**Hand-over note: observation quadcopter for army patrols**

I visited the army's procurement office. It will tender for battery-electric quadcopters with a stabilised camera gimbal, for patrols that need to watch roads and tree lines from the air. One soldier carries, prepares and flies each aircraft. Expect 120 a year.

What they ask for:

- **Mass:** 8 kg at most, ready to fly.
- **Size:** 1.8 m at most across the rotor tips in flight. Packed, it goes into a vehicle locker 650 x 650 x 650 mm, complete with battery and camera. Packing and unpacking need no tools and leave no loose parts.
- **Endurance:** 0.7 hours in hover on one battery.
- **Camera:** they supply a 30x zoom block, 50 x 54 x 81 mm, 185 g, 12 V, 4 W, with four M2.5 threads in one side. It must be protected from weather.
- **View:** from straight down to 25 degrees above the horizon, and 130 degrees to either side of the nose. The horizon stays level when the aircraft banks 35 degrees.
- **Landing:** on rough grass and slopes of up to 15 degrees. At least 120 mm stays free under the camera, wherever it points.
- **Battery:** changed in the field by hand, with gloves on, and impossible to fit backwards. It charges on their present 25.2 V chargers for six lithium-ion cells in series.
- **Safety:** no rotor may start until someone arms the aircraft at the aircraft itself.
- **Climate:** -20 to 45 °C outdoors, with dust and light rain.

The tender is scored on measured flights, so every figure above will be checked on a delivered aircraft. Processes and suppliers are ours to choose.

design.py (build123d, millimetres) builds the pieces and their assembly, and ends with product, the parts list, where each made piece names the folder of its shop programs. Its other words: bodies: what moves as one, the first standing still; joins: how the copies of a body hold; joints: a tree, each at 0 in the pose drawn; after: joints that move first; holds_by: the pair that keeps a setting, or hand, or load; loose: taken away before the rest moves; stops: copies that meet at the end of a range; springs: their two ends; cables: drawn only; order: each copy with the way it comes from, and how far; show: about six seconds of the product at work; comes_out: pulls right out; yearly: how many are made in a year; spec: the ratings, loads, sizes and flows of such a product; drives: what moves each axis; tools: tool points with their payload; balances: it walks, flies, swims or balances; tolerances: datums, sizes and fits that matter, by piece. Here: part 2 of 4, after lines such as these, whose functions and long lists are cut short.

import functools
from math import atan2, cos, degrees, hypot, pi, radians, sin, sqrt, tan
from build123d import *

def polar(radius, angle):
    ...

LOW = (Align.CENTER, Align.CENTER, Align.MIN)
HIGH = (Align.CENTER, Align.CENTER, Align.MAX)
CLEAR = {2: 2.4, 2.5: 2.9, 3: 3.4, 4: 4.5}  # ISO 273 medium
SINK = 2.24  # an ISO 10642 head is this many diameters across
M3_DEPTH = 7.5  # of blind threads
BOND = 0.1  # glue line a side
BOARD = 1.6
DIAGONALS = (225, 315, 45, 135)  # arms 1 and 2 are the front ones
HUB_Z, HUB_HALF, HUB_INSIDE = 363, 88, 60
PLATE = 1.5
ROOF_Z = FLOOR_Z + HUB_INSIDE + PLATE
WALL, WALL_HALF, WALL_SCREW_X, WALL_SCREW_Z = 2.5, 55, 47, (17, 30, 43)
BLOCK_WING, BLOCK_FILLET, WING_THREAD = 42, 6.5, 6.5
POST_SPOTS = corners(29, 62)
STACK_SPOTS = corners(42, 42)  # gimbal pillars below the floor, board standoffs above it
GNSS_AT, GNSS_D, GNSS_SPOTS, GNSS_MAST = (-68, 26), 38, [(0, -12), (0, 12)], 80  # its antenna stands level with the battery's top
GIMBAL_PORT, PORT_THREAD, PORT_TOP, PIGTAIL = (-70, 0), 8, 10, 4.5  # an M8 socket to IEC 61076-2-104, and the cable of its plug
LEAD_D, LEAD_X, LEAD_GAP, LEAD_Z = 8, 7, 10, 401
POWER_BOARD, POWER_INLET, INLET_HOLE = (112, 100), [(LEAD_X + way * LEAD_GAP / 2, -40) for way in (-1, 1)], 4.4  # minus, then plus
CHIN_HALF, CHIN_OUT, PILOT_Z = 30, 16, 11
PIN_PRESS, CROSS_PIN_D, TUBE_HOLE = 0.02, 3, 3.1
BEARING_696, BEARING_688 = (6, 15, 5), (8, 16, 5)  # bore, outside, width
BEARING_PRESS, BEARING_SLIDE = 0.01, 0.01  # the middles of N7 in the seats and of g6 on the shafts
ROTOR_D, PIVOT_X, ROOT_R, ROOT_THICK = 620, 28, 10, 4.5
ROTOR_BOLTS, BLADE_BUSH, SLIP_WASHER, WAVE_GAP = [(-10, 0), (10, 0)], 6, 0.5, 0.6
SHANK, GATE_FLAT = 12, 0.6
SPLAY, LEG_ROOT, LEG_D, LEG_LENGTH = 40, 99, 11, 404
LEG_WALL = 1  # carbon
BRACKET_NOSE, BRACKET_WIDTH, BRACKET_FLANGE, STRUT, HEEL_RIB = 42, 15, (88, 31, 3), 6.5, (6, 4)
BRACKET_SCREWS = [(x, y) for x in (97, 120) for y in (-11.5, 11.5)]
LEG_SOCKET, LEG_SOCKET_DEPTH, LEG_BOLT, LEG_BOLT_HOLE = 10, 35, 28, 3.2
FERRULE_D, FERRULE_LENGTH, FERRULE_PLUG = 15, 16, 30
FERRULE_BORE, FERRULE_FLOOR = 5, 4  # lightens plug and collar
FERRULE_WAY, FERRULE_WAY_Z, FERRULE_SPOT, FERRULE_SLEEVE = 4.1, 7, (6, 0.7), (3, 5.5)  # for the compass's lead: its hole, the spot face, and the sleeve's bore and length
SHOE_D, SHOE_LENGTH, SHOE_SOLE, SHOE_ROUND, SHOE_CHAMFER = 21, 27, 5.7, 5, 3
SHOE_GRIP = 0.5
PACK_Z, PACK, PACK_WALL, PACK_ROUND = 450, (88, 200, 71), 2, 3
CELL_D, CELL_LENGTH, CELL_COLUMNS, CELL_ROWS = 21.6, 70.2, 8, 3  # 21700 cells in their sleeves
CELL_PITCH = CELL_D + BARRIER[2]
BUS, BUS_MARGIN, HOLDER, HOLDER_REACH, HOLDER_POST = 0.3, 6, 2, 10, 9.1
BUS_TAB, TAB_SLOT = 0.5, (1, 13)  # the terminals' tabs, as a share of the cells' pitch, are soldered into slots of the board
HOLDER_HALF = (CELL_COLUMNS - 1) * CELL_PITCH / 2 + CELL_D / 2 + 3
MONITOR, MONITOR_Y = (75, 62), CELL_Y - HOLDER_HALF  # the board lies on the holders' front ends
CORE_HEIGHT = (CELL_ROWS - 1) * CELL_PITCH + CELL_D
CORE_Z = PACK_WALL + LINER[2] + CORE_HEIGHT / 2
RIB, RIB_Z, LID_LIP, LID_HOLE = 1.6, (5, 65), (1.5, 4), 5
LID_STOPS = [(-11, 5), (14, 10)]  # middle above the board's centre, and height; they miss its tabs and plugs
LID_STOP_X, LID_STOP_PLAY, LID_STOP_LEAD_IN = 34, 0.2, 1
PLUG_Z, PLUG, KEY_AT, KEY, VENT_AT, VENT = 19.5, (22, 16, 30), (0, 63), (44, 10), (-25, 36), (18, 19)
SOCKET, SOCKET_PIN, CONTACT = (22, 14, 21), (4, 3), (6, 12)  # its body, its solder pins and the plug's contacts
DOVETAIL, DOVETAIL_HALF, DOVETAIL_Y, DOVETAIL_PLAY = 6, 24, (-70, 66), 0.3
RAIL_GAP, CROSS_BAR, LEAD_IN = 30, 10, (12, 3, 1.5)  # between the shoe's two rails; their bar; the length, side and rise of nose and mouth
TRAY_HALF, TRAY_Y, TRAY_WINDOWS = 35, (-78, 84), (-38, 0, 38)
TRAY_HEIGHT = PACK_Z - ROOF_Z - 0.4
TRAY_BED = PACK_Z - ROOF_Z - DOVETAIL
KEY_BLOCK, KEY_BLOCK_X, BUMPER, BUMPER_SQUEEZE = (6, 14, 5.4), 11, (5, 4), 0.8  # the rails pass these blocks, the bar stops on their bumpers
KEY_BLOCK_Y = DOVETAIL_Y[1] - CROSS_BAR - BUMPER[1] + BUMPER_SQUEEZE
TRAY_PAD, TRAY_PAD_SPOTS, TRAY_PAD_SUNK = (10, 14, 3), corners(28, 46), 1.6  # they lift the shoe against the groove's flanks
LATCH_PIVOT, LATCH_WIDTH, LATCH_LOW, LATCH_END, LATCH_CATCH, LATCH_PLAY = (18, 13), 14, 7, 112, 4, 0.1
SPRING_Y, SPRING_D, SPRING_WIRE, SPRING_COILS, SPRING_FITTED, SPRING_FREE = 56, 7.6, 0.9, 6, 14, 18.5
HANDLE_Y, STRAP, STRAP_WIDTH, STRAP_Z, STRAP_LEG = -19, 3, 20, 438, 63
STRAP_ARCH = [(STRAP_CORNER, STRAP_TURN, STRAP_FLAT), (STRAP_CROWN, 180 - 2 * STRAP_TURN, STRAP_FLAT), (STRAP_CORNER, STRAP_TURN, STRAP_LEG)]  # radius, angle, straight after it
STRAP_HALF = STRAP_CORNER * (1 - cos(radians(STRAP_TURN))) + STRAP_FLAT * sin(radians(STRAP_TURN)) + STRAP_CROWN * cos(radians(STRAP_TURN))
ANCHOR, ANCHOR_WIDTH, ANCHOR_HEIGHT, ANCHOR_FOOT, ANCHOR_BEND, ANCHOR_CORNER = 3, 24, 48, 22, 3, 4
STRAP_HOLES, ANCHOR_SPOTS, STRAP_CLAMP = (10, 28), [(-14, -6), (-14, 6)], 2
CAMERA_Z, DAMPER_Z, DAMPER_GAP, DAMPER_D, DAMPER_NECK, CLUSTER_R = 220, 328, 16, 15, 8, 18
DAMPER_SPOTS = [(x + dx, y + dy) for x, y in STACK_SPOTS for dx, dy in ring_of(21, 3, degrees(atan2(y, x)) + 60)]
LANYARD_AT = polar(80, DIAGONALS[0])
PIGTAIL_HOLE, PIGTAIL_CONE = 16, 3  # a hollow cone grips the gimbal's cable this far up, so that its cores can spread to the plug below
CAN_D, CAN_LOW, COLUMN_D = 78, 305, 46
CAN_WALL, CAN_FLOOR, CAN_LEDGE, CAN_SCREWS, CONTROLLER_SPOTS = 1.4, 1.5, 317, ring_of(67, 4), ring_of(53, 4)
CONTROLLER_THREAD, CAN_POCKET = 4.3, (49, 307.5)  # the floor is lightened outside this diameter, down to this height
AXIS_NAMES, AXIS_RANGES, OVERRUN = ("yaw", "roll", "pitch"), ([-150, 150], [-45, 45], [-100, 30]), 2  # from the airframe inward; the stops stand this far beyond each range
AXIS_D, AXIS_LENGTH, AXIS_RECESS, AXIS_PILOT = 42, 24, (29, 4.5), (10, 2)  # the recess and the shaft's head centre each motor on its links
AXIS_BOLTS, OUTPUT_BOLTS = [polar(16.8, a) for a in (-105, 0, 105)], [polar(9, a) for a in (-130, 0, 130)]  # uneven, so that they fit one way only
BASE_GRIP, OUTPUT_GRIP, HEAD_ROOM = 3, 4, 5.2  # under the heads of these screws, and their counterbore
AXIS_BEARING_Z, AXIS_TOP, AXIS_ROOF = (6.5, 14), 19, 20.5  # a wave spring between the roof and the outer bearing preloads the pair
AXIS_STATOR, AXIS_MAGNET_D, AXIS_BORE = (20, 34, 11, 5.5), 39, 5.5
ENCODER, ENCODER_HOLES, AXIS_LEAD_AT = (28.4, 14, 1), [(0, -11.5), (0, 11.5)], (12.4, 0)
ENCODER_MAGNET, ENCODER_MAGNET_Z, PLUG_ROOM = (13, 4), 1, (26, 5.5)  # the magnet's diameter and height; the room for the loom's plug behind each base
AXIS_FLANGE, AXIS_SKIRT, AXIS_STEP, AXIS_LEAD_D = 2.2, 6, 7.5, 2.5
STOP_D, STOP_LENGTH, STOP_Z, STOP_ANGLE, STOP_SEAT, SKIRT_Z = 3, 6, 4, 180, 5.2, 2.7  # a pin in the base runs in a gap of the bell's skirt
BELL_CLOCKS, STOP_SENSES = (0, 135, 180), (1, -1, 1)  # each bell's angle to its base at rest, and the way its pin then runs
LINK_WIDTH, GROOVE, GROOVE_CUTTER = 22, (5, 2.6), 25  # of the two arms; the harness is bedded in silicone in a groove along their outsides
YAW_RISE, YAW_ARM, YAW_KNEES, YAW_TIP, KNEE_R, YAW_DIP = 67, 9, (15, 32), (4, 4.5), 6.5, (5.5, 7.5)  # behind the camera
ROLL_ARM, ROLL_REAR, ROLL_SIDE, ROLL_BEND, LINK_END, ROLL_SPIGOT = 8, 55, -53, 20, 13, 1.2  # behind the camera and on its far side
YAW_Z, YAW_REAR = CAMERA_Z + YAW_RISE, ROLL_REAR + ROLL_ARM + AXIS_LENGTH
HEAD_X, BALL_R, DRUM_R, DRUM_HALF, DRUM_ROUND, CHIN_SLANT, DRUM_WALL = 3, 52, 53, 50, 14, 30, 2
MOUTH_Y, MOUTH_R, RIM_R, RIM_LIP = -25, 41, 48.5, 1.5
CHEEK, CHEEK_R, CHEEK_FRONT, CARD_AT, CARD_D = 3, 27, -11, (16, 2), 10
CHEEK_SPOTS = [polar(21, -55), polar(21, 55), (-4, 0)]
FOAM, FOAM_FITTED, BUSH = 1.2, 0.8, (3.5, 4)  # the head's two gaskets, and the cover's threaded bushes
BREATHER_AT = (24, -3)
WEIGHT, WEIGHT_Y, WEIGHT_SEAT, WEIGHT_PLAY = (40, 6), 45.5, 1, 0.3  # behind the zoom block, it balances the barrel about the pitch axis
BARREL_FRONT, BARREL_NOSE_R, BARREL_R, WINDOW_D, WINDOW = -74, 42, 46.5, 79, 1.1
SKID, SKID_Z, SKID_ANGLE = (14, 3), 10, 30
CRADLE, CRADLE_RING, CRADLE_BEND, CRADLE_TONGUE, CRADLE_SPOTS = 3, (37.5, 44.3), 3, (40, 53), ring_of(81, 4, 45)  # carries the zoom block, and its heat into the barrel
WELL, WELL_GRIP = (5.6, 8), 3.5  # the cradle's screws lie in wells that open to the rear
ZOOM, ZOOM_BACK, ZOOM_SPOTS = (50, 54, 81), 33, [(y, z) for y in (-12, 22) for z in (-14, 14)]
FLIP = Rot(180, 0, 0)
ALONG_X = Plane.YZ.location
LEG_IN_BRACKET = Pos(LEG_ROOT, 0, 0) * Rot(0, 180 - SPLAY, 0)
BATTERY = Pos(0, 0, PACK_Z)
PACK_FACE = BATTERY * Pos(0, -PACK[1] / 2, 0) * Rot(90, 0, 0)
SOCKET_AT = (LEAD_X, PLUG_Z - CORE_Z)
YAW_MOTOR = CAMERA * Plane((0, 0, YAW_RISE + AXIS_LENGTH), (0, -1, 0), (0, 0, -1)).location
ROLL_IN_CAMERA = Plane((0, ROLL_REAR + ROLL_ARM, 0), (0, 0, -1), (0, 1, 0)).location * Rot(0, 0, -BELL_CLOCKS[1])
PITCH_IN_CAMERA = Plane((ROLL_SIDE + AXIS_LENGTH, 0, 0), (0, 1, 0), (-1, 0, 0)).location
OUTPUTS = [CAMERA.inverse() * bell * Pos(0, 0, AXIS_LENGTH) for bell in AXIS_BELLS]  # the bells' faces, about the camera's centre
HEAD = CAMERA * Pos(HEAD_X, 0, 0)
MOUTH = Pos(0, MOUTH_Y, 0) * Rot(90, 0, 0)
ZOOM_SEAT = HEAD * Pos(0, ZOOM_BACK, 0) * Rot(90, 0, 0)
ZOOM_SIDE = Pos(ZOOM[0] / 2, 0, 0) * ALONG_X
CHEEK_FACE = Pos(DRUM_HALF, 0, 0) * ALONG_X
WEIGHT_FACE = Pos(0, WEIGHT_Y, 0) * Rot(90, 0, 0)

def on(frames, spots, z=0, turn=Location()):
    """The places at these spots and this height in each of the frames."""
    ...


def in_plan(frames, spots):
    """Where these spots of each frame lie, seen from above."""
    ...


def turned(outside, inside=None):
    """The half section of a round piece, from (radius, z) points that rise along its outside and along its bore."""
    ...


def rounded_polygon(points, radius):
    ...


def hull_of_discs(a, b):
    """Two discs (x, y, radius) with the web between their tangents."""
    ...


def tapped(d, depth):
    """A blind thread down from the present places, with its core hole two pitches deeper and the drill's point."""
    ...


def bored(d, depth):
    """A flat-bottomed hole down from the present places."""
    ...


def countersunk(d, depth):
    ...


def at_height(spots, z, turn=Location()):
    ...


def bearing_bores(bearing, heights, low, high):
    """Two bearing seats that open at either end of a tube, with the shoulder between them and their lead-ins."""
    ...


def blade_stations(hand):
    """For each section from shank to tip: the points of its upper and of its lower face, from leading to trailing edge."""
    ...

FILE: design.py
def blade(hand):
    """Along x from its pivot; hand 1 leads toward +y and turns anticlockwise."""
    with BuildPart() as part:
        sections = []
        for upper, lower in blade_stations(hand):
            sections.append(Face(Wire([Edge.make_spline(upper), Edge.make_line(upper[-1], lower[-1]), Edge.make_spline(lower[::-1]), Edge.make_line(lower[0], upper[0])])))
        loft(sections)
        with BuildSketch():
            Circle(ROOT_R)
            Rectangle(SHANK, 2 * ROOT_R, align=(Align.MIN, Align.CENTER))
            Circle(BLADE_BUSH / 2 + 0.1, mode=Mode.SUBTRACT)
            with Locations((GATE_FLAT - ROOT_R, 0)):  # keeps the gate's vestige off the hub
                Rectangle(ROOT_R, ROOT_R, align=(Align.MAX, Align.CENTER), mode=Mode.SUBTRACT)
        extrude(amount=ROOT_THICK / 2, both=True)
    return part.part


def make_anticlockwise_blade():
    return blade(1)


def make_clockwise_blade():
    with BuildPart() as part:
        add(mirror(blade(1), Plane.XZ, mode=Mode.PRIVATE))
    return part.part


# Legs


def on_leg(along, across):
    point = (LEG_IN_BRACKET * Pos(-across, 0, along)).position
    return point.X, point.Z


def bracket_side():
    """The slanted socket and the upright strut that props its mouth."""
    half, thick = BRACKET_WIDTH / 2, BRACKET_FLANGE[2]
    outer, slope = on_leg(BRACKET_NOSE, half), tan(radians(SPLAY))
    inner, strut = on_leg(BRACKET_NOSE, -half), outer[0] - STRUT
    with BuildSketch() as side:
        heel = (inner[0] + (inner[1] + thick) * slope, -thick)
        Polygon((BRACKET_FLANGE[0], 0), (BRACKET_FLANGE[0], -thick), heel, inner, outer, (outer[0], 0), align=None)
        fillet(side.vertices().sort_by_distance(heel)[0], BLOCK_FILLET)
        add(rounded_polygon([(outer[0] + (outer[1] + thick) * slope, -thick), (strut, outer[1] + STRUT / slope), (strut, -thick)], 2.7), mode=Mode.SUBTRACT)
    return side.sketch


def heel_rib():
    """Runs down the socket's inner side; with it, this is the bracket's whole outline."""
    half, deep, thick = BRACKET_WIDTH / 2, HEEL_RIB[0], BRACKET_FLANGE[2]
    knee, outer = on_leg(BRACKET_NOSE - deep, -half - deep), on_leg(BRACKET_NOSE, half)
    root = knee[0] + (knee[1] + thick) * tan(radians(SPLAY))
    with BuildSketch() as rib:
        Polygon((root, 0), (root, -thick), knee, on_leg(BRACKET_NOSE, -half), outer, (outer[0], 0), align=None)
        add(Face(bracket_side().face().inner_wires()[0]), mode=Mode.SUBTRACT)
    return rib.sketch


def bracket_flange():
    start, width, thick = BRACKET_FLANGE
    with BuildSketch() as flange:
        with Locations((start, 0)):
            Rectangle(on_leg(BRACKET_NOSE, BRACKET_WIDTH / 2)[0] - start, thick, align=(Align.MIN, Align.MAX))
    return flange.sketch


LEG_SOCKET_BORE = [(LEG_SOCKET / 2, -LEG_SOCKET_DEPTH), (LEG_SOCKET / 2, 0)]


def make_leg_bracket():
    with BuildPart() as bracket:
        extrude(Plane.XZ * bracket_side(), BRACKET_WIDTH / 2, both=True)
        extrude(Plane.XZ * bracket_flange(), BRACKET_FLANGE[1] / 2, both=True)
        extrude(Plane.XZ * heel_rib(), HEEL_RIB[1] / 2, both=True)
        with Locations(LEG_IN_BRACKET * Pos(0, 0, BRACKET_NOSE)):
            add(Solid.revolve(turned(LEG_SOCKET_BORE, [(0, -LEG_SOCKET_DEPTH - 0.3 * LEG_SOCKET), (0, 0)]), 360, Axis.Z), mode=Mode.SUBTRACT)
            Cone(LEG_SOCKET / 2 - 0.5, LEG_SOCKET / 2 + 0.5, 1, align=HIGH, mode=Mode.SUBTRACT)
            with Locations(Pos(0, 0, -LEG_BOLT) * Rot(90, 0, 0)):
                Cylinder(LEG_BOLT_HOLE / 2, BRACKET_WIDTH, mode=Mode.SUBTRACT)
        with at_height(BRACKET_SCREWS, 0):
            bored(CLEAR[3], BRACKET_FLANGE[2])
    return bracket.part


SPIGOT_R, SPIGOT, LEG_PLUG_R = LEG_SOCKET / 2 - 0.03, LEG_SOCKET_DEPTH - 2, LEG_D / 2 - LEG_WALL - BOND
FERRULE_OUTSIDE = [(SPIGOT_R - 0.6, -SPIGOT), (SPIGOT_R, 0.6 - SPIGOT), (SPIGOT_R, 0), (FERRULE_D / 2 - 0.5, 0), (FERRULE_D / 2, 0.5), (FERRULE_D / 2, FERRULE_LENGTH - 1), (FERRULE_D / 2 - 1, FERRULE_LENGTH),
                   (LEG_PLUG_R, FERRULE_LENGTH), (LEG_PLUG_R, FERRULE_LENGTH + FERRULE_PLUG - 0.6), (LEG_PLUG_R - 0.6, FERRULE_LENGTH + FERRULE_PLUG)]


def make_leg_ferrule():
    with BuildPart() as ferrule:
        revolve(turned(FERRULE_OUTSIDE), Axis.Z)
        with Locations((0, 0, FERRULE_FLOOR)):
            Cylinder(FERRULE_BORE / 2, FERRULE_LENGTH + FERRULE_PLUG, align=LOW, mode=Mode.SUBTRACT)
            Cone(0, FERRULE_BORE / 2, 0.3 * FERRULE_BORE, align=HIGH, mode=Mode.SUBTRACT)
        with Locations(Pos(0, 0, -LEG_BOLT) * Rot(90, 0, 0)):
            Cylinder(CLEAR[3] / 2, FERRULE_D, mode=Mode.SUBTRACT)
    return ferrule.part


FERRULE_OUTLET = Pos(FERRULE_D / 2, 0, FERRULE_WAY_Z) * ALONG_X


def make_wired_ferrule():
    """The compass's lead leaves the leg through its collar, in a silicone sleeve."""
    with BuildPart() as ferrule:
        add(make_leg_ferrule())
        with Locations(FERRULE_OUTLET):
            bored(*FERRULE_SPOT)
            bored(FERRULE_WAY, FERRULE_D / 2)
    return ferrule.part


def foot_outside():
    """From the end of the leg tube; the sole lies beyond it."""
    with BuildPart() as foot:
        with Locations((0, 0, SHOE_SOLE)):
            Cylinder(SHOE_D / 2, SHOE_LENGTH, align=HIGH)
        fillet(foot.edges().sort_by(Axis.Z)[-1], SHOE_ROUND)
        chamfer(foot.edges().sort_by(Axis.Z)[0], SHOE_CHAMFER)
    return foot.part


def make_foot():
    with BuildPart() as foot:
        add(foot_outside())
        bored(LEG_D - SHOE_GRIP, SHOE_LENGTH - SHOE_SOLE)
    return foot.part


# Battery


def cell_spot(column, row):
    return (column - (CELL_COLUMNS - 1) / 2) * CELL_PITCH, (row - (CELL_ROWS - 1) / 2) * CELL_PITCH


CELL_GRID = [(column, row) for column in range(CELL_COLUMNS) for row in range(CELL_ROWS)]
POST_GRID = [cell_spot(column + 0.5, row + 0.5) for column in range(CELL_COLUMNS - 1) for row in range(CELL_ROWS - 1)]
PACK_MOUTH, CORE_HALF = PACK_WALL - PACK[1] / 2, CELL_LENGTH / 2 + BUS + HOLDER


def cell_group(column, row):
    """Six groups of four in series: back along the two upper rows, and forward again along the lowest."""
    return column // 2 if row else 5 - column // 4


SERIES_NEIGHBOURS = [(a, b) for a in CELL_GRID for b in ((a[0] + 1, a[1]), (a[0], a[1] + 1)) if b in CELL_GRID and cell_group(*a) != cell_group(*b)]


def pack_section(y, inset=0):
    """Across the battery at this y; it faces forward."""
    with BuildSketch(Plane.XZ.offset(-y)) as section:
        with Locations((0, PACK[2] / 2)):
            RectangleRounded(PACK[0] - 2 * inset, PACK[2] - 2 * inset, max(PACK_ROUND - inset, 0.8))
    return section.sketch


def dovetail(y, play=0, rise=0):
    """The shoe's section at this y, from its underside up; the lead-ins are wider or narrower, and lower or higher."""
    half = DOVETAIL_HALF + play
    with BuildSketch(Plane.XZ.offset(-y)) as section:
        side = [(half, rise), (half, max(rise, 0) + 1), (half - DOVETAIL + 1, DOVETAIL)]
        Polygon(*side, *[(-x, z) for x, z in side[::-1]], align=None)
    return section.sketch


def battery_shoe():
    """Two rails with tapered noses, joined at the rear by a bar, which keeps a reversed pack out of the tray."""
    (front, rear), (nose, side, rise) = DOVETAIL_Y, LEAD_IN
    with BuildPart() as shoe:
        loft([dovetail(front, 0.5 - side, rise), dovetail(front + nose), dovetail(rear)], ruled=True)
        with Locations((0, rear - CROSS_BAR, 0)):
            Box(RAIL_GAP, PACK[1], 3 * DOVETAIL, align=(Align.CENTER, Align.MAX, Align.CENTER), mode=Mode.SUBTRACT)
    return shoe.part


def make_battery_case():
    """A seamless sleeve: the wired block of cells slides in from the front."""
    rear, inner = PACK[1] / 2, PACK[0] / 2 - PACK_WALL
    with BuildPart() as case:
        extrude(pack_section(rear), rear - PACK_MOUTH)
        extrude(pack_section(rear - PACK_WALL, PACK_WALL), PACK[1], mode=Mode.SUBTRACT)
        with BuildSketch(*[Plane.XY.offset(z) for z in RIB_Z]):  # ribs that centre the cells
            for way in (-1, 1):
                rib = [(inner, PACK_MOUTH + 5), (inner, rear - 1), (CORE_HALF + 0.3, rear - 1), (CORE_HALF + 0.3, PACK_MOUTH + 13)]
                Polygon(*[(way * x, y) for x, y in rib[::way]], align=None)
        extrude(amount=RIB / 2, both=True)
        with Locations((0, 0, -DOVETAIL)):
            add(battery_shoe())
    return case.part


def make_battery_lid():
    """Bonded into the sleeve's mouth, and round the socket. Four stops, bonded along the sleeve, take the board's edges in a rebate and hold the block of cells back by its holders' ends."""
    (lip, depth), face = LID_LIP, Plane(BATTERY.inverse() * PACK_FACE)
    side, edge, seat = PACK[0] / 2 - PACK_WALL - BOND, MONITOR[0] / 2 + LID_STOP_PLAY, MONITOR_Y - BOARD - LID_STOP_PLAY
    stop = [(LID_STOP_X, PACK_MOUTH), (side, PACK_MOUTH), (side, seat), (side - LID_STOP_LEAD_IN, MONITOR_Y), (edge, MONITOR_Y), (edge, seat), (LID_STOP_X, seat)]
    with BuildPart() as lid:
        extrude(pack_section(PACK_MOUTH), PACK_WALL)
        chamfer(lid.faces().sort_by(Axis.Y)[0].edges(), 0.8)
        extrude(pack_section(PACK_MOUTH, PACK_WALL + BOND), -depth)
        extrude(pack_section(PACK_MOUTH, PACK_WALL + BOND + lip), -depth, mode=Mode.SUBTRACT)
        for margin, mode in ((lip, Mode.ADD), (0, Mode.SUBTRACT)):
            with BuildSketch(face):
                with Locations((LEAD_X, PLUG_Z)):
                    RectangleRounded(SOCKET[0] + 4 * BOND + 2 * margin, SOCKET[1] + 4 * BOND + 2 * margin, 2 + margin)
            extrude(amount=-PACK_WALL - depth, mode=mode)
        for middle, height in LID_STOPS:
            with BuildSketch(Plane.XY.offset(CORE_Z + middle)):
                for way in (-1, 1):
                    Polygon(*[(way * x, y) for x, y in stop[::way]], align=None)
            extrude(amount=height / 2, both=True)
        with Locations(*on([face.location], [KEY_AT, VENT_AT])):  # under the key, for its tail, and under the vent
            bored(LID_HOLE, PACK_WALL)
    return lid.part


def make_cell_holder():
    """Covers the bus plates, which its posts locate between the cells; the welder reaches them through its windows. The case's ribs keep it on."""
    with BuildPart() as holder:
        with BuildSketch():
            Rectangle(2 * HOLDER_HALF, CORE_HEIGHT)
            with Locations(*[cell_spot(*cell) for cell in CELL_GRID]):
                Circle(7.5, mode=Mode.SUBTRACT)
        extrude(amount=HOLDER)
        with BuildSketch():
            with Locations(*POST_GRID):
                Circle(HOLDER_POST / 2)
                Circle(HOLDER_POST / 2 - 1.2, mode=Mode.SUBTRACT)
        extrude(amount=-HOLDER_REACH)
    return holder.part


def bus_plate(*patches):
    """Over patches of cells (first column, last column, first row, last row), with holes for the holder's posts."""
    with BuildPart() as plate:
        with BuildSketch() as plan:
            for first, last, low, high in patches:
                with Locations(cell_spot((first + last) / 2, (low + high) / 2)):
                    Rectangle((last - first) * CELL_PITCH + 2 * BUS_MARGIN, (high - low) * CELL_PITCH + 2 * BUS_MARGIN)
            fillet(plan.vertices(), 2)
            with Locations(*POST_GRID):
                Circle(HOLDER_POST / 2 + 0.3, mode=Mode.SUBTRACT)
        extrude(amount=BUS)
    return plate.part


def make_block_bus():
    return bus_plate((0, 3, 1, 2))


def make_long_bus():
    return bus_plate((0, 7, 0, 0))


def make_corner_bus():
    return bus_plate((0, 1, 0, 2), (0, 3, 0, 0))


def make_minus_bus():
    return bus_plate((6, 7, 1, 2), (7, 7 + BUS_TAB, 1, 1))


def make_plus_bus():
    return bus_plate((4, 7 + BUS_TAB, 0, 0))


TAB_SPOTS = [(TAB_SLOT[0] / 2 - CELL_LENGTH / 2 - BUS, cell_spot(0, row)[1]) for row in (1, 0)]  # minus, then plus; each tab lies on its slot's outer wall
SOCKET_PINS = [(SOCKET_AT[0] + way * LEAD_GAP / 2, SOCKET_AT[1]) for way in (-1, 1)]


def make_battery_board():
    with BuildPart() as board:
        with BuildSketch():
            RectangleRounded(*MONITOR, 1)
            with Locations(*TAB_SPOTS):
                SlotOverall(TAB_SLOT[1], TAB_SLOT[0], rotation=90, mode=Mode.SUBTRACT)
            with Locations(*SOCKET_PINS):
                Circle(INLET_HOLE / 2, mode=Mode.SUBTRACT)
        extrude(amount=BOARD)
    return board.part


LATCH_BAR = 13  # underside of the tray's rear bar, which stops the latch


def make_battery_tray():
    (front, rear), (mouth, side, drop) = TRAY_Y, LEAD_IN
    middle, slot = (front + rear) / 2, LATCH_WIDTH + 0.6
    with BuildPart() as tray:
        with BuildSketch():
            with Locations((0, middle)):
                RectangleRounded(2 * TRAY_HALF, rear - front, 5)
        extrude(amount=TRAY_HEIGHT)
        with BuildSketch():  # hollow below, but for the screw posts and the latch's cheeks
            with Locations((0, middle)):
                RectangleRounded(2 * TRAY_HALF - 4, rear - front - 4, 3)
            with Locations(*POST_SPOTS):
                Circle(5, mode=Mode.SUBTRACT)
            with Locations((0, LATCH_PIVOT[0])):
                Rectangle(slot + 9.4, 12, mode=Mode.SUBTRACT)
        extrude(amount=TRAY_BED - 2.5, mode=Mode.SUBTRACT)
        groove = [dovetail(DOVETAIL_Y[0] - 4, DOVETAIL_PLAY), dovetail(rear - mouth, DOVETAIL_PLAY), dovetail(rear, DOVETAIL_PLAY + side, -drop)]
        loft([Pos(0, 0, TRAY_BED) * section for section in groove], ruled=True, mode=Mode.SUBTRACT)
        with at_height([(way * KEY_BLOCK_X, KEY_BLOCK_Y) for way in (-1, 1)], TRAY_BED):
            Box(*KEY_BLOCK, align=(Align.CENTER, Align.MAX, Align.MIN))
        with at_height(TRAY_PAD_SPOTS, TRAY_HEIGHT):
            Box(TRAY_PAD[0] + 0.4, TRAY_PAD[1] + 0.4, TRAY_PAD_SUNK, align=HIGH, mode=Mode.SUBTRACT)
        with Locations((0, -28, 0)):
            Box(34, 68, TRAY_HEIGHT, align=LOW, mode=Mode.SUBTRACT)
        with BuildSketch(Plane.YZ):  # the latch's way
            Polygon((LATCH_PIVOT[0] - 7, 0), (rear, 0), (rear, LATCH_BAR), (rear - 6, LATCH_BAR), (rear - 6, TRAY_HEIGHT), (LATCH_PIVOT[0] - 7, TRAY_HEIGHT), align=None)
        extrude(amount=slot / 2, both=True, mode=Mode.SUBTRACT)
        with BuildSketch(Plane.YZ):
            with Locations(*[(y, 9) for y in TRAY_WINDOWS]):
                SlotOverall(28, 10)
        extrude(amount=TRAY_HALF, both=True, mode=Mode.SUBTRACT)
        with BuildSketch(Plane.XZ.offset(-front - 2.5), Plane.XZ.offset(-rear)):
            with Locations((-19, 9), (19, 9)):
                SlotOverall(18, 10)
        extrude(amount=2.5, mode=Mode.SUBTRACT)
        with Locations(Pos(0, *LATCH_PIVOT) * ALONG_X):
            Cylinder(1.5, slot + 9.4, mode=Mode.SUBTRACT)
        with Locations(Pos(TRAY_HALF, *LATCH_PIVOT) * ALONG_X):
            bored(3.6, 2)
        with at_height(POST_SPOTS, TRAY_HEIGHT):
            bored(CLEAR[3], TRAY_HEIGHT)
            bored(6.4, TRAY_HEIGHT - 4)
    return tray.part


def make_battery_latch():
    """The shoe rides over its ramp, and it springs up behind; the thumb presses its tail down."""
    pivot, height = LATCH_PIVOT
    catch, top = DOVETAIL_Y[1] + LATCH_PLAY, TRAY_BED - 0.5
    with BuildPart() as latch:
        with BuildSketch(Plane.YZ):
            Polygon((pivot, height - 4.5), (pivot + 8, LATCH_LOW), (LATCH_END, LATCH_LOW), (LATCH_END, LATCH_BAR), (catch + 10, LATCH_BAR), (catch + 10, top), (catch + 2, TRAY_BED + LATCH_CATCH),
                    (catch, TRAY_BED + LATCH_CATCH), (catch, top), (pivot, top), align=None)
            with Locations(LATCH_PIVOT):
                Circle(4.5)
                Circle(1.65, mode=Mode.SUBTRACT)
            with Locations(*[(LATCH_END - 1.5 - 3 * k, LATCH_BAR) for k in range(4)]):
                Circle(0.9)
        extrude(amount=LATCH_WIDTH / 2, both=True)
        with at_height([(0, SPRING_Y)], SPRING_FITTED):
            bored(SPRING_D + 1.1, SPRING_FITTED)
    return latch.part


def make_latch_spring():  # a coil spring, drawn as the tube that it fills
    return ring(SPRING_D - 2 * SPRING_WIRE, SPRING_D, SPRING_FITTED)


# Handle


def make_handle_strap():
    """Doubled nylon webbing that arches over the battery."""
    with BuildPart() as strap:
        with BuildSketch(Plane.XZ):
            with BuildLine():
                ends = []
                for out in (0, STRAP):
                    edge = Line((STRAP_HALF + out, 0), (STRAP_HALF + out, STRAP_LEG))
                    for radius, angle, straight in STRAP_ARCH:
                        arc = JernArc(edge @ 1, edge % 1, radius + out, angle)
                        edge = Line(arc @ 1, arc @ 1 + (arc % 1) * straight)
                    ends.append(edge @ 1)
                Line(*ends)
                Line((STRAP_HALF, 0), (STRAP_HALF + STRAP, 0))
            make_face()
        extrude(amount=STRAP_WIDTH / 2, both=True)
        with Locations(*[Pos(0, 0, z) * ALONG_X for z in STRAP_HOLES]):
            Cylinder(CLEAR[3] / 2, 2 * HUB_HALF, mode=Mode.SUBTRACT)
    return strap.part


STRAP_BOLTS = [Pos(0, 0, STRAP_Z - ROOF_Z + z) * ALONG_X for z in STRAP_HOLES]


def make_handle_anchor():
    with BuildPart() as anchor:
        with BuildSketch(Plane.XZ) as side:
            Polygon((-ANCHOR_FOOT, 0), (0, 0), (0, ANCHOR_HEIGHT), (-ANCHOR, ANCHOR_HEIGHT), (-ANCHOR, ANCHOR), (-ANCHOR_FOOT, ANCHOR), align=None)
            fillet(side.vertices().sort_by_distance((0, 0))[0], ANCHOR_BEND + ANCHOR)
            fillet(side.vertices().sort_by_distance((-ANCHOR, ANCHOR))[0], ANCHOR_BEND)
        extrude(amount=ANCHOR_WIDTH / 2, both=True)
        fillet(anchor.edges().filter_by(Axis.X).group_by(Axis.Z)[-1] + anchor.edges().filter_by(Axis.Z).group_by(Axis.X)[0], ANCHOR_CORNER)
        with at_height(ANCHOR_SPOTS, ANCHOR):
            bored(CLEAR[3], ANCHOR)
        with Locations(*STRAP_BOLTS):
            bored(CLEAR[3], ANCHOR)
    return anchor.part


def make_strap_clamp():
    with BuildPart() as clamp:
        with BuildSketch():
            RectangleRounded(ANCHOR_WIDTH, STRAP_HOLES[1] - STRAP_HOLES[0] + 16, 4)
            with GridLocations(0, STRAP_HOLES[1] - STRAP_HOLES[0], 1, 2):
                Circle(CLEAR[3] / 2, mode=Mode.SUBTRACT)
        extrude(amount=STRAP_CLAMP)
    return clamp.part


# Gimbal mount


def damping_plate(middle, web, opening, pillar_hole):
    with BuildSketch() as plan:
        Circle(middle / 2)
        for angle in (45, 135):
            Rectangle(2 * hypot(*STACK_SPOTS[0]), web, rotation=angle)
        with Locations(*STACK_SPOTS):
            Circle(CLUSTER_R)
            Circle(pillar_hole / 2, mode=Mode.SUBTRACT)
        with Locations(*DAMPER_SPOTS):
            Circle(DAMPER_NECK / 2, mode=Mode.SUBTRACT)
        Circle(opening / 2, mode=Mode.SUBTRACT)
    return plan.sketch


def make_upper_damping_plate():
    with BuildPart() as plate:
        extrude(damping_plate(CAN_D + 2, 16, CAN_D - 12, CLEAR[3]), PLATE)
    return plate.part


def make_lower_damping_plate():
    with BuildPart() as plate:
        with BuildSketch():
            add(damping_plate(CAN_D + 2, 20, PIGTAIL_HOLE, 7))
            add(hull_of_discs((*polar(hypot(*LANYARD_AT) - 6, DIAGONALS[0]), 5), (*LANYARD_AT, 4.5)))  # tab for the safety lanyard
            with Locations(*CAN_SCREWS, LANYARD_AT):
                Circle(CLEAR[3] / 2, mode=Mode.SUBTRACT)
        extrude(amount=PLATE)
    return plate.part


CAN_ROOM_D, CAN_SEAT = CAN_D - 2 * CAN_WALL, YAW_Z + AXIS_LENGTH
CAN_OUTSIDE = [(COLUMN_D / 2, YAW_Z + 0.6), (COLUMN_D / 2, CAN_LOW - 2), (COLUMN_D / 2 + 2, CAN_LOW), (CAN_D / 2 - 2, CAN_LOW), (CAN_D / 2, CAN_LOW + 2), (CAN_D / 2, DAMPER_Z)]
CAN_INSIDE = [(AXIS_D / 2 + 0.6, YAW_Z + 0.6), (AXIS_D / 2 + 0.6, CAN_SEAT - SKIRT_Z), (AXIS_D / 2 + 0.05, CAN_SEAT - AXIS_FLANGE), (AXIS_D / 2 + 0.05, CAN_SEAT),
              (PLUG_ROOM[0] / 2, CAN_SEAT), (PLUG_ROOM[0] / 2, DAMPER_Z)]
CAN_BOLTS, CAN_DECK = in_plan([YAW_MOTOR], AXIS_BOLTS), CAN_SEAT + CAN_FLOOR


def can_room(spots):
    """The controller's room, with lugs that stand in from its wall to these screws."""
    with BuildSketch() as room:
        Circle(CAN_ROOM_D / 2)
        for x, y in spots:
            add(hull_of_discs((x, y, 3), (2 * x, 2 * y, 3)), mode=Mode.SUBTRACT)
        fillet([v for v in room.vertices() if abs(hypot(v.X, v.Y) - CAN_ROOM_D / 2) < 0.01], 3.2)
    return room.sketch


def can_pockets():
    with BuildSketch() as pockets:
        Circle(CAN_ROOM_D / 2)
        Circle(CAN_POCKET[0] / 2, mode=Mode.SUBTRACT)
        for angle in (0, 90):
            Rectangle(CAN_D, 6, rotation=angle, mode=Mode.SUBTRACT)
        fillet(pockets.vertices(), 3.2)
    return pockets.sketch


def make_yaw_housing():
    with BuildPart() as can:
        revolve(turned(CAN_OUTSIDE, CAN_INSIDE), Axis.Z)
        extrude(Plane.XY.offset(CAN_LEDGE) * can_room(CAN_SCREWS), DAMPER_Z - CAN_LEDGE, mode=Mode.SUBTRACT)
        extrude(Plane.XY.offset(CAN_LEDGE) * can_room(CONTROLLER_SPOTS), CAN_DECK - CAN_LEDGE, mode=Mode.SUBTRACT)
        extrude(Plane.XY.offset(CAN_DECK) * can_pockets(), CAN_POCKET[1] - CAN_DECK, mode=Mode.SUBTRACT)
        with at_height(CAN_SCREWS, DAMPER_Z):
            tapped(3, M3_DEPTH)
        with at_height(CONTROLLER_SPOTS, CAN_LEDGE):
            tapped(2.5, CONTROLLER_THREAD)
        with at_height(CAN_BOLTS, CAN_DECK):
            bored(CLEAR[2.5], CAN_FLOOR)
    return can.part


def controller_plan():
    """Round, with flats that pass the housing's lugs."""
    with BuildSketch() as plan:
        Circle(CAN_ROOM_D / 2 - 1.5)
        Rectangle(60, 60, mode=Mode.INTERSECT)
    return plan.sketch


def make_gimbal_board():
    with BuildPart() as board:
        extrude(controller_plan(), BOARD)
        with at_height(CONTROLLER_SPOTS, BOARD):
            bored(2.7, BOARD)
    return board.part


# Gimbal motors, from the back of the base

AXIS_SEAT_R, AXIS_NECK_R = AXIS_STATOR[0] / 2 - 0.02, AXIS_MAGNET_D / 2 - 0.4
AXIS_BASE_OUTSIDE = [(AXIS_D / 2 - 0.4, 0), (AXIS_D / 2, 0.4), (AXIS_D / 2, AXIS_FLANGE), (AXIS_NECK_R, AXIS_FLANGE), (AXIS_NECK_R, AXIS_STEP), (AXIS_SEAT_R + 0.6, AXIS_STEP),
                     (AXIS_SEAT_R + 0.6, AXIS_STATOR[2]), (AXIS_SEAT_R, AXIS_STATOR[2]), (AXIS_SEAT_R, AXIS_TOP - 0.5), (AXIS_SEAT_R - 0.5, AXIS_TOP)]
AXIS_BASE_INSIDE = [(AXIS_RECESS[0] / 2, 0), (AXIS_RECESS[0] / 2, AXIS_RECESS[1]), *bearing_bores(BEARING_688, AXIS_BEARING_Z, AXIS_RECESS[1], AXIS_TOP)]
STOP = Rot(0, 0, STOP_ANGLE) * Pos(AXIS_NECK_R, 0, STOP_Z) * ALONG_X


def make_axis_base():
    with BuildPart() as base:
        revolve(turned(AXIS_BASE_OUTSIDE, AXIS_BASE_INSIDE), Axis.Z)
        for spots, d in ((AXIS_BOLTS, 2.5), (ENCODER_HOLES, 2), ([AXIS_LEAD_AT], AXIS_LEAD_D)):
            with at_height(spots, AXIS_STEP):
                bored(d, AXIS_STEP)
        with Locations(STOP):
            bored(STOP_D - PIN_PRESS, STOP_SEAT)
        with Locations(STOP * Pos(0, 0, -STOP_SEAT)):  # the drill's point
            Cone(0, STOP_D / 2 - 0.05, 0.3 * (STOP_D - 0.1), align=HIGH, mode=Mode.SUBTRACT)
    return base.part


AXIS_MAGNET_Z, AXIS_MAGNET_HEIGHT, AXIS_SHAFT_R = AXIS_STATOR[2] - 0.5, AXIS_STATOR[3] + 1, (BEARING_688[0] - BEARING_SLIDE) / 2
AXIS_HOLE_R, SKIRT_R = AXIS_SHAFT_R - PIN_PRESS / 2, AXIS_MAGNET_D / 2 + 0.3
AXIS_BELL_OUTSIDE = [(AXIS_D / 2, SKIRT_Z), (AXIS_D / 2, AXIS_LENGTH - 1.5), (AXIS_D / 2 - 1.5, AXIS_LENGTH)]
AXIS_BELL_INSIDE = [(SKIRT_R, SKIRT_Z), (SKIRT_R, AXIS_SKIRT), (AXIS_MAGNET_D / 2, AXIS_SKIRT + 0.3), (AXIS_MAGNET_D / 2, AXIS_MAGNET_Z + AXIS_MAGNET_HEIGHT),
                    (AXIS_MAGNET_D / 2 - 0.8, AXIS_MAGNET_Z + AXIS_MAGNET_HEIGHT), (AXIS_MAGNET_D / 2 - 0.8, AXIS_ROOF), (AXIS_HOLE_R, AXIS_ROOF), (AXIS_HOLE_R, AXIS_LENGTH)]

def stop_gap(k):
    """The sector of the skirt through which the stop pin of this axis runs."""
    low, high = sorted(STOP_ANGLE - BELL_CLOCKS[k] + STOP_SENSES[k] * end for end in AXIS_RANGES[k])
    beyond = OVERRUN + degrees(atan2(STOP_D / 2, SKIRT_R))
    with BuildSketch() as gap:
        with BuildLine():
            inner, outer = (CenterArc((0, 0), radius, low - beyond, high - low + 2 * beyond) for radius in (SKIRT_R - 4, AXIS_D / 2 + 4))
            Line(inner @ 0, outer @ 0)
            Line(inner @ 1, outer @ 1)
        make_face()
        fillet(gap.vertices(), 3.2)
    return gap.sketch


def axis_bell(k):
    with BuildPart() as bell:
        revolve(turned(AXIS_BELL_OUTSIDE, AXIS_BELL_INSIDE), Axis.Z)
        with at_height(OUTPUT_BOLTS, AXIS_LENGTH):
            bored(2.5, AXIS_LENGTH - AXIS_ROOF)
        extrude(stop_gap(k), AXIS_SKIRT, dir=(0, 0, 1), mode=Mode.SUBTRACT)
    return bell.part


def make_yaw_bell():
    return axis_bell(0)


def make_roll_bell():
    return axis_bell(1)


def make_pitch_bell():
    return axis_bell(2)


CLIP_GROOVE = (3.8, AXIS_BEARING_Z[0] - 0.8, AXIS_BEARING_Z[0] + 0.1)  # DIN 471, 8 mm shaft
AXIS_HEAD_R, AXIS_HEAD_TOP = AXIS_PILOT[0] / 2 - 0.02, AXIS_LENGTH + AXIS_PILOT[1]
AXIS_SHAFT_OUTSIDE = [(AXIS_SHAFT_R - 0.3, ENCODER_MAGNET_Z), (AXIS_SHAFT_R, ENCODER_MAGNET_Z + 0.5), (AXIS_SHAFT_R, AXIS_LENGTH), (AXIS_HEAD_R, AXIS_LENGTH), (AXIS_HEAD_R, AXIS_HEAD_TOP - 0.5),
                      (AXIS_HEAD_R - 0.5, AXIS_HEAD_TOP)]


def make_axis_shaft():
    groove, low, high = CLIP_GROOVE
    with BuildPart() as shaft:
        revolve(turned(AXIS_SHAFT_OUTSIDE), Axis.Z)
        add(Pos(0, 0, low) * ring(2 * groove, 12, high - low), mode=Mode.SUBTRACT)
        Cylinder(AXIS_BORE / 2, 2 * AXIS_HEAD_TOP, mode=Mode.SUBTRACT)
    return shaft.part


def encoder_plan():
    with BuildSketch() as plan:
        Circle(ENCODER[0] / 2)
        Circle(ENCODER[1] / 2, mode=Mode.SUBTRACT)
        with Locations((AXIS_LEAD_AT[0] + 2, 0)):  # the phase leads pass here
            SlotOverall(7, 3, mode=Mode.SUBTRACT)
    return plan.sketch


def make_encoder_board():
    with BuildPart() as board:
        extrude(encoder_plan(), ENCODER[2])
        with at_height(ENCODER_HOLES, ENCODER[2]):
            bored(2.2, ENCODER[2])
    return board.part


# Gimbal links and camera, about the camera's centre

YAW_UNDER = YAW_RISE - YAW_ARM
YAW_SLOPE = degrees(atan2(YAW_UNDER - YAW_KNEES[1], YAW_REAR - YAW_KNEES[0]))
GROOVE_RISE = GROOVE_CUTTER / 2 - GROOVE[1]
YAW_DIP_AT = (YAW_DIP[0], YAW_RISE - YAW_DIP[1] + GROOVE_CUTTER / 2)


def yaw_line(out, start, end):
    """Along the yaw arm in y and z, this far outside its inner face, from a y at the top to a z at the rear."""
    top, rear = YAW_UNDER + out, YAW_REAR + out
    knees = [(YAW_KNEES[0] + out * tan(radians(YAW_SLOPE / 2)), top), (rear, YAW_KNEES[1] + out * tan(radians(45 - YAW_SLOPE / 2)))]
    with BuildLine() as line:
        FilletPolyline((start, top), *knees, (rear, end), radius=KNEE_R + out)
    return line.wire()


def roll_line(out, start, end):
    """Along the roll arm in x and y, this far outside its inner face, from an x at the rear to a y at the side."""
    with BuildLine() as line:
        FilletPolyline((start, ROLL_REAR + out), (ROLL_SIDE - out, ROLL_REAR + out), (ROLL_SIDE - out, end), radius=ROLL_BEND + out)
    return line.wire()


def yaw_arm_side():
    """Its tip is bevelled underneath, so that the barrel can look up past it."""
    with BuildSketch() as side:
        with BuildLine():
            add([yaw_line(0, -YAW_TIP[0], -LINK_END), yaw_line(YAW_ARM, -LINK_END, -LINK_END)])
            Polyline((-YAW_TIP[0], YAW_UNDER), (-LINK_END, YAW_RISE - YAW_TIP[1]), (-LINK_END, YAW_RISE))
            Line((YAW_REAR, -LINK_END), (YAW_REAR + YAW_ARM, -LINK_END))
        make_face()
    return side.sketch


def yaw_groove():
    """The middle of the cutter that makes the groove; under the yaw shaft it dips, to ease the harness's bend."""
    return yaw_line(YAW_ARM + GROOVE_RISE, YAW_DIP[0], 3)


def output_holes(thickness):
    """The pilot and the three counterbored holes by which an arm sits on a bell's face, at the present places."""
    Cylinder(AXIS_PILOT[0] / 2, thickness, align=LOW, mode=Mode.SUBTRACT)
    Cone(AXIS_PILOT[0] / 2 + 0.3, AXIS_PILOT[0] / 2 - 0.2, 0.5, align=LOW, mode=Mode.SUBTRACT)
    for start, d in ((0, CLEAR[2.5]), (OUTPUT_GRIP, HEAD_ROOM)):
        with at_height(OUTPUT_BOLTS, start):
            Cylinder(d / 2, thickness - start, align=LOW, mode=Mode.SUBTRACT)


def make_yaw_arm():
    """From under the yaw motor, over the camera, down to the roll motor."""
    with BuildPart() as arm:
        extrude(Plane.YZ * yaw_arm_side(), LINK_WIDTH / 2, both=True)
        with BuildSketch(Plane.YZ):
            SlotArc(yaw_groove(), GROOVE_CUTTER)
            with Locations(YAW_DIP_AT):
                Circle(GROOVE_CUTTER / 2)
        extrude(amount=GROOVE[0] / 2, both=True, mode=Mode.SUBTRACT)
        with Locations(*OUTPUTS[:2]):
            output_holes(YAW_ARM)
    return arm.part


def roll_arm_plan():
    with BuildSketch() as plan:
        with BuildLine():
            add([roll_line(out, AXIS_D / 2, -LINK_END) for out in (0, ROLL_ARM)])
            Line((AXIS_D / 2, ROLL_REAR), (AXIS_D / 2, ROLL_REAR + ROLL_ARM))
            Line((ROLL_SIDE, -LINK_END), (ROLL_SIDE - ROLL_ARM, -LINK_END))
        make_face()
    return plan.sketch


def roll_arm_rear():
    """Seen from the front: the bar, and its round pad for the roll motor."""
    with BuildSketch() as rear:
        Circle(AXIS_D / 2)
        Rectangle(ROLL_ARM - ROLL_SIDE, LINK_WIDTH, align=(Align.MAX, Align.CENTER))
        fillet([v for v in rear.vertices() if -AXIS_D / 2 < v.X < 0], KNEE_R)
    return rear.sketch


def roll_groove():
    return roll_line(ROLL_ARM + GROOVE_RISE, -PLUG_ROOM[0] / 2 + 3, 3)


SPIGOT_D = AXIS_RECESS[0] - 0.06


def make_roll_arm():
    """From the roll motor round the camera's far side to the pitch motor."""
    with BuildPart() as arm:
        extrude(roll_arm_plan(), AXIS_D, both=True)
        extrude(Plane.XZ * roll_arm_rear(), YAW_REAR, both=True, mode=Mode.INTERSECT)
        with Locations(ROLL_IN_CAMERA):
            add(round_part([(SPIGOT_D / 2, 0), (SPIGOT_D / 2, ROLL_SPIGOT - 0.3), (SPIGOT_D / 2 - 0.3, ROLL_SPIGOT)]))
            with Locations((0, 0, ROLL_SPIGOT)):
                bored(PLUG_ROOM[0], PLUG_ROOM[1] + ROLL_SPIGOT)
        for start, d in ((0, CLEAR[2.5]), (BASE_GRIP, HEAD_ROOM)):
            with Locations(*on([ROLL_IN_CAMERA], AXIS_BOLTS, -start)):
                bored(d, ROLL_ARM - start)
        with BuildSketch():
            SlotArc(roll_groove(), GROOVE_CUTTER)
        extrude(amount=GROOVE[0] / 2, both=True, mode=Mode.SUBTRACT)
        with Locations(OUTPUTS[2]):
            output_holes(ROLL_ARM)
    return arm.part


# The camera's head, about its own middle

CUP = Pos(-HEAD_X, 0, 0) * PITCH_IN_CAMERA
CUP_R, GASKET_RADII = AXIS_D / 2 + 1, (CRADLE_RING[1] - 0.1, BARREL_R)


def drum(inset):
    """The camera's body. Above and behind it is a ball, so that it rolls under the yaw arm; toward the chin it fills out to a drum about the pitch axis."""
    with BuildPart() as capsule:
        with BuildSketch(Plane.XZ):
            with BuildLine():
                crown = CenterArc((0, 0), BALL_R - inset, 0, 90)
                Polyline(crown @ 1, (0, -2 * BALL_R), (BALL_R - inset, -2 * BALL_R), crown @ 0)
            make_face()
        revolve(axis=Axis.Z)
    with BuildPart() as body:
        Cylinder(DRUM_R - inset, 2 * (DRUM_HALF - inset), rotation=(0, 90, 0))
        fillet(body.edges().filter_by(GeomType.CIRCLE), DRUM_ROUND - inset)
        add(Rot(-CHIN_SLANT, 0, 0) * Rot(0, 0, 90) * capsule.part, mode=Mode.INTERSECT)
        Cylinder(CHEEK_R + 2 - inset, 2 * (DRUM_HALF - inset), rotation=(0, 90, 0))
        with Locations(MOUTH * Pos(0, 0, -1.5 * inset) * FLIP):
            Cone(RIM_R + 3 - inset, RIM_R + 83 - inset, 80, align=LOW, mode=Mode.INTERSECT)
    return body.part


def cheek_plan(inset=0):
    with BuildSketch() as plan:
        Circle(CHEEK_R - inset)
        with Locations((CHEEK_FRONT + inset, 0)):
            Rectangle(2 * CHEEK_R, 3 * CHEEK_R, align=(Align.MIN, Align.CENTER), mode=Mode.INTERSECT)
        fillet([v for v in plan.vertices() if abs(v.X - CHEEK_FRONT - inset) < 0.01], 5 - inset)
    return plan.sketch


def make_camera_housing():
    with BuildPart() as room:
        add(drum(DRUM_WALL))
        with Locations(MOUTH):
            Cylinder(MOUTH_R, 3 * DRUM_WALL, align=HIGH)
            with Locations(*CRADLE_SPOTS):
                bored(WELL[1], 2 * BALL_R)
        with Locations(CUP * Pos(0, 0, -BASE_GRIP)):  # the cup that holds the pitch motor
            Cylinder(CUP_R + DRUM_WALL, BALL_R, align=LOW, mode=Mode.SUBTRACT)
        with Locations(*on([CHEEK_FACE], CHEEK_SPOTS)):
            bored(2 * BUSH[0], BUSH[1] + 2)
        with Locations(WEIGHT_FACE * Pos(0, 0, WEIGHT_SEAT)):  # the balance weight's pad
            bored(WEIGHT[0] + 2 * DRUM_WALL + 1, BALL_R)
        with Locations(WEIGHT_FACE):
            Cylinder(WEIGHT[0] / 2 + WEIGHT_PLAY, WEIGHT[1], align=LOW)
    with BuildPart() as housing:
        add(drum(0))
        with Locations(MOUTH):
            add(round_part([(RIM_R, -12), (RIM_R, RIM_LIP - 0.5), (RIM_R - 0.5, RIM_LIP)]))
            Cylinder(BARREL_R + 0.2, RIM_LIP, align=LOW, mode=Mode.SUBTRACT)
            add(Pos(0, 0, -FOAM_FITTED) * ring(2 * GASKET_RADII[0] - 0.4, 2 * BARREL_R + 0.4, FOAM_FITTED), mode=Mode.SUBTRACT)
        add(room.part, mode=Mode.SUBTRACT)
        for start, d in ((0, CLEAR[2.5]), (WELL_GRIP, WELL[0])):
            with Locations(*on([MOUTH], CRADLE_SPOTS, -start)):
                bored(d, 2 * BALL_R)
        with Locations(CUP):
            add(round_part([(AXIS_D / 2 + 0.15, 0), (AXIS_D / 2 + 0.15, AXIS_FLANGE - 0.4), (CUP_R, SKIRT_Z), (CUP_R, AXIS_LENGTH)]), mode=Mode.SUBTRACT)
            bored(PLUG_ROOM[0], BASE_GRIP)
            with Locations(*AXIS_BOLTS):
                bored(CLEAR[2.5], BASE_GRIP)
        for spots, d, depth in ((CHEEK_SPOTS, BUSH[0] + BOND, BUSH[1] + 1), (AXIS_BOLTS, WELL[0], DRUM_WALL), ([CARD_AT], CARD_D, DRUM_WALL)):  # the driver reaches the motor's screws from under the cover
            with Locations(*on([CHEEK_FACE], spots)):
                bored(d, depth)
        with at_height([BREATHER_AT], -DRUM_R, FLIP):
            bored(5 + 2 * BOND, 4)
    return housing.part


def make_balance_weight():
    with BuildPart() as weight:
        Cylinder(WEIGHT[0] / 2, WEIGHT[1], align=LOW)
    return weight.part


def make_side_cover():
    """Of steel, so that it balances the pitch motor about the roll axis."""
    with BuildPart() as cover:
        extrude(cheek_plan(), CHEEK)
        with at_height(CHEEK_SPOTS, CHEEK):
            countersunk(2.5, CHEEK)
        with at_height([CARD_AT], CHEEK):
            bored(CARD_D - 2, CHEEK)
    return cover.part


def make_cover_gasket():
    with BuildPart() as gasket:
        with BuildSketch():
            add(cheek_plan())
            add(cheek_plan(3), mode=Mode.SUBTRACT)
        extrude(amount=FOAM)
    return gasket.part


BARREL_LENGTH = MOUTH_Y - BARREL_FRONT
WINDOW_Z, WINDOW_TAPE = BARREL_LENGTH - WINDOW - 0.3, 0.5  # foam tape lets glass and barrel grow apart
WINDOW_SEAT = WINDOW_Z - WINDOW_TAPE
WINDOW_R, BARREL_BREAK = WINDOW_D / 2 + 0.3, 0.4  # the window's recess, and the chamfer that breaks its edge and leads the glass in
BARREL_OUTSIDE = [(BARREL_R, 0), (BARREL_R, CRADLE), (BARREL_NOSE_R, BARREL_LENGTH - 0.8), (BARREL_NOSE_R - 0.8, BARREL_LENGTH)]
BARREL_INSIDE = [(CRADLE_RING[1] + BOND + 0.3, 0), (CRADLE_RING[1] + BOND, 0.3), (CRADLE_RING[1] + BOND, CRADLE), (CRADLE_RING[1] - 0.4, CRADLE), (CRADLE_RING[1] - 0.4, 19), (BARREL_NOSE_R - 0.6, WINDOW_SEAT - 2.5),
                 (WINDOW_D / 2 - 2.5, WINDOW_SEAT - 1), (WINDOW_D / 2 - 2.5, WINDOW_SEAT), (WINDOW_R, WINDOW_SEAT), (WINDOW_R, BARREL_LENGTH - BARREL_BREAK), (WINDOW_R + BARREL_BREAK, BARREL_LENGTH)]


def make_lens_barrel():
    """The black cone, which is also the zoom block's heat sink."""
    with BuildPart() as barrel:
        revolve(turned(BARREL_OUTSIDE, BARREL_INSIDE), Axis.Z)
    return barrel.part


CRADLE_FOLD = ZOOM[0] / 2 + CRADLE + CRADLE_BEND  # where the bend leaves the ring
TONGUE_HOLES = [(spot, CLEAR[2.5]) for spot in ZOOM_SPOTS] + [(CARD_AT, CARD_D)]


def cradle_ring():
    with BuildSketch() as plan:
        Circle(CRADLE_RING[1])
        Circle(CRADLE_RING[0], mode=Mode.SUBTRACT)
        with Locations((CRADLE_FOLD, 0)):
            Rectangle(CRADLE_RING[0] - CRADLE_FOLD + 1, CRADLE_TONGUE[0], align=(Align.MIN, Align.CENTER))
    return plan.sketch


def make_zoom_cradle():
    """A ring that is bonded into the barrel, with a tongue that is folded back along the zoom block's side."""
    width, length = CRADLE_TONGUE
    with BuildPart() as cradle:
        extrude(cradle_ring(), CRADLE)
        with BuildSketch(Plane.XZ) as side:
            left, right = ZOOM[0] / 2, ZOOM[0] / 2 + CRADLE
            Polygon((left, -length), (right, -length), (right, 0), (CRADLE_FOLD + 1, 0), (CRADLE_FOLD + 1, CRADLE), (left, CRADLE), align=None)
            fillet(side.vertices().sort_by_distance((left, CRADLE))[0], CRADLE_BEND + CRADLE)
            fillet(side.vertices().sort_by_distance((right, 0))[0], CRADLE_BEND)
        extrude(amount=width / 2, both=True)
        with at_height(CRADLE_SPOTS, CRADLE):
            bored(2.5, CRADLE)
        for spot, d in TONGUE_HOLES:
            with Locations(*on([MOUTH.inverse() * ZOOM_SIDE], [spot], CRADLE)):
                bored(d, CRADLE)
    return cradle.part


# Bought parts, to their catalogue sizes


def ring(bore, outside, height):
    with BuildPart() as part:
        Cylinder(outside / 2, height, align=LOW)
        if bore:
            Cylinder(bore / 2, height, align=LOW, mode=Mode.SUBTRACT)
    return part.part


def round_part(outside, inside=None):
    with BuildPart() as part:
        revolve(turned(outside, inside), Axis.Z)
    return part.part


@functools.cache
def screw(standard, d, length):
    shank = [(0.39 * d, -length), (d / 2, 0.11 * d - length)]
    head = {"ISO7380": [(d / 2, 0), (0.95 * d, 0), (0.95 * d, 0.08 * d), (0.86 * d, 0.24 * d), (0.66 * d, 0.44 * d), (0.42 * d, 0.55 * d)],
            "ISO4762": [(d / 2, 0), (0.75 * d + 0.5, 0), (0.75 * d + 0.5, 0.9 * d), (0.65 * d + 0.5, d)],
            "ISO10642": [(d / 2, (1 - SINK) * d / 2), (SINK * d / 2, 0)]}[standard]
    key = {2: 1.5, 2.5: 2, 3: 2.5, 4: 3}[d] if standard == "ISO4762" else {2.5: 1.5, 3: 2, 4: 2.5}[d]
    with BuildPart() as part:
        revolve(turned(shank + head), Axis.Z)
        with BuildSketch(Plane.XY.offset(head[-1][1])):
            RegularPolygon(key / 2, 6, major_radius=False)
        extrude(amount=-0.38 * d, mode=Mode.SUBTRACT)
    return part.part


def locknut(d):
    flats, metal, height = {3: (5.5, 2.4, 4), 4: (7, 3.2, 5)}[d]
    with BuildPart() as nut:
        with BuildSketch():
            RegularPolygon(flats / 2, 6, major_radius=False)
        extrude(amount=metal)
        Cylinder(0.46 * flats, height, align=LOW)
        Cylinder(d / 2, height, align=LOW, mode=Mode.SUBTRACT)
    return nut.part


def dowel(d, length):
    return round_part([(0.4 * d, 0), (d / 2, 0.1 * d), (d / 2, length - 0.1 * d), (0.4 * d, length)])


def standoff(length, stud=0):
    """Hexagonal, M3: tapped at the top, and below either tapped or with a stud."""
    with BuildPart() as part:
        with BuildSketch():
            RegularPolygon(2.75, 6, major_radius=False)
        extrude(amount=length)
        with Locations((0, 0, length)):
            bored(3, min(length, 10 if length > 20 or not stud else 8))
        if stud:
            Cylinder(1.5, stud, align=HIGH)
        else:
            Cylinder(1.5, min(length, 10), align=LOW, mode=Mode.SUBTRACT)
    return part.part


def bearing_rings(bearing):
    """The row of balls is drawn as a bead in the outer ring, which runs in the inner ring's race."""
    bore, outside, width = bearing
    split, ball = bore + 0.325 * (outside - bore), 0.25 * (outside - bore)
    with BuildPart() as inner:
        revolve(turned([(split / 2, 0), (split / 2, width)], [(bore / 2 + 0.2, 0), (bore / 2, 0.2), (bore / 2, width - 0.2), (bore / 2 + 0.2, width)]), Axis.Z)
        with Locations((0, 0, width / 2)):
            Torus((bore + outside) / 4, ball / 2 + 0.02, mode=Mode.SUBTRACT)
    with BuildPart() as outer:
        revolve(turned([(outside / 2 - 0.2, 0), (outside / 2, 0.2), (outside / 2, width - 0.2), (outside / 2 - 0.2, width)], [(split / 2 + 0.25, 0), (split / 2 + 0.25, width)]), Axis.Z)
        with Locations((0, 0, width / 2)):
            Torus((bore + outside) / 4, ball / 2)
    return inner.part, outer.part


def circlip():
    with BuildPart() as clip:
        add(ring(2 * CLIP_GROOVE[0], 10.4, 0.8))
        Box(10, 1.5, 2, align=(Align.MIN, Align.CENTER, Align.CENTER), mode=Mode.SUBTRACT)
    return clip.part


def cased(size, spots=(), d=3, depth=6, radius=2):
    """A unit in a plain case, with tapped holes in its underside."""
    with BuildPart() as unit:
        with BuildSketch():
            RectangleRounded(*size[:2], radius)
        extrude(amount=size[2])
        if spots:
            with at_height(spots, 0, FLIP):
                bored(d, depth)
    return unit.part


def gnss_receiver():
    with BuildPart() as puck:
        Cylinder(GNSS_D / 2, 13, align=LOW)
        fillet(puck.edges().sort_by(Axis.Z)[-1], 5)
        with at_height(GNSS_SPOTS, 0, FLIP):
            bored(3, 7.5)
    return puck.part


ZOOM_THREADS = on([ZOOM_SEAT.inverse() * HEAD * ZOOM_SIDE], ZOOM_SPOTS)


def zoom_block():
    width, height, length = ZOOM
    with BuildPart() as block:
        with BuildSketch() as section:
            Rectangle(width, height)
            chamfer(section.vertices(), 4)
        extrude(amount=length - 28)
        Cylinder(23, length, align=LOW)
        with Locations((0, 0, length)):
            bored(40, 2)
        with Locations(*ZOOM_THREADS):
            bored(2.5, 6)
    return block.part


def pilot_camera():
    with BuildPart() as camera:
        Box(19, 19, 12, align=LOW)
        Cylinder(7, WALL + CHIN_OUT, align=LOW)
        with Locations((0, 0, WALL + CHIN_OUT)):
            bored(10, 0.8)
    return camera.part


def battery_socket():
    """From its mouth back to the pins that are soldered into the board; its four data pins are left off."""
    with BuildPart() as socket:
        add(Pos(0, 0, -SOCKET[2]) * cased(SOCKET))
        with GridLocations(LEAD_GAP, 0, 2, 1):
            Cylinder(SOCKET_PIN[0] / 2, SOCKET[2] + SOCKET_PIN[1], align=HIGH)
            bored(CONTACT[0], CONTACT[1] + 0.5)
    return socket.part


def battery_plug():
    with BuildPart() as plug:
        add(cased(PLUG, radius=3))
        with Locations(*[(0, 0, z) for z in range(8, PLUG[2] - 4, 4)]):
            add(cased((PLUG[0] + 1.2, PLUG[1] + 1.2, 1.5), radius=3.6))
        with GridLocations(LEAD_GAP, 0, 2, 1):
            Cylinder(CONTACT[0] / 2, CONTACT[1], align=HIGH)
    return plug.part


PORT_REACH, PORT_GRIP, PORT_TAIL = 11, 5.5, (22, -20.5)  # the socket's thread below the floor's top, the plug's share of it, and where its cable leaves


def gimbal_plug():
    """Its coupling nut is drawn as one with its elbow."""
    with BuildPart() as plug:
        add(round_part([(4.5, PORT_TAIL[1] - 4.5), (4.5, -PORT_REACH - 3), (5.25, -PORT_REACH - 3), (5.25, PORT_GRIP - PORT_REACH)]))
        with Locations(Pos(0, 0, PORT_TAIL[1]) * ALONG_X):
            Cylinder(4, PORT_TAIL[0], align=LOW)
        with Locations((0, 0, PORT_GRIP - PORT_REACH)):
            bored(PORT_THREAD, PORT_GRIP)
    return plug.part


def skid():
    """A rubber strip that is stuck under the barrel."""
    (length, thick), ((r0, z0), (r1, z1)) = SKID, BARREL_OUTSIDE[1:3]
    skin = [(r0 + (r1 - r0) * (z - z0) / (z1 - z0), z) for z in (SKID_Z, SKID_Z + length)]
    with BuildPart() as strip:
        revolve(turned([(r + thick, z) for r, z in skin], skin), Axis.Z, SKID_ANGLE)
    return strip.part


def push_switch():
    with BuildPart() as switch:
        add(round_part([(4.75, -14), (4.75, -WALL), (3.5, -WALL), (3.5, 4), (2, 4), (2, 7.5)]))
        with Locations((-2.5, 0, -14), (2.5, 0, -14)):
            Box(2, 0.6, 5, align=HIGH)
    return switch.part


def panel_nut(d):
    with BuildPart() as nut:
        with BuildSketch():
            RegularPolygon(d / 2 + 1.5, 6, major_radius=False)
            Circle(d / 2, mode=Mode.SUBTRACT)
        extrude(amount=2)
    return nut.part
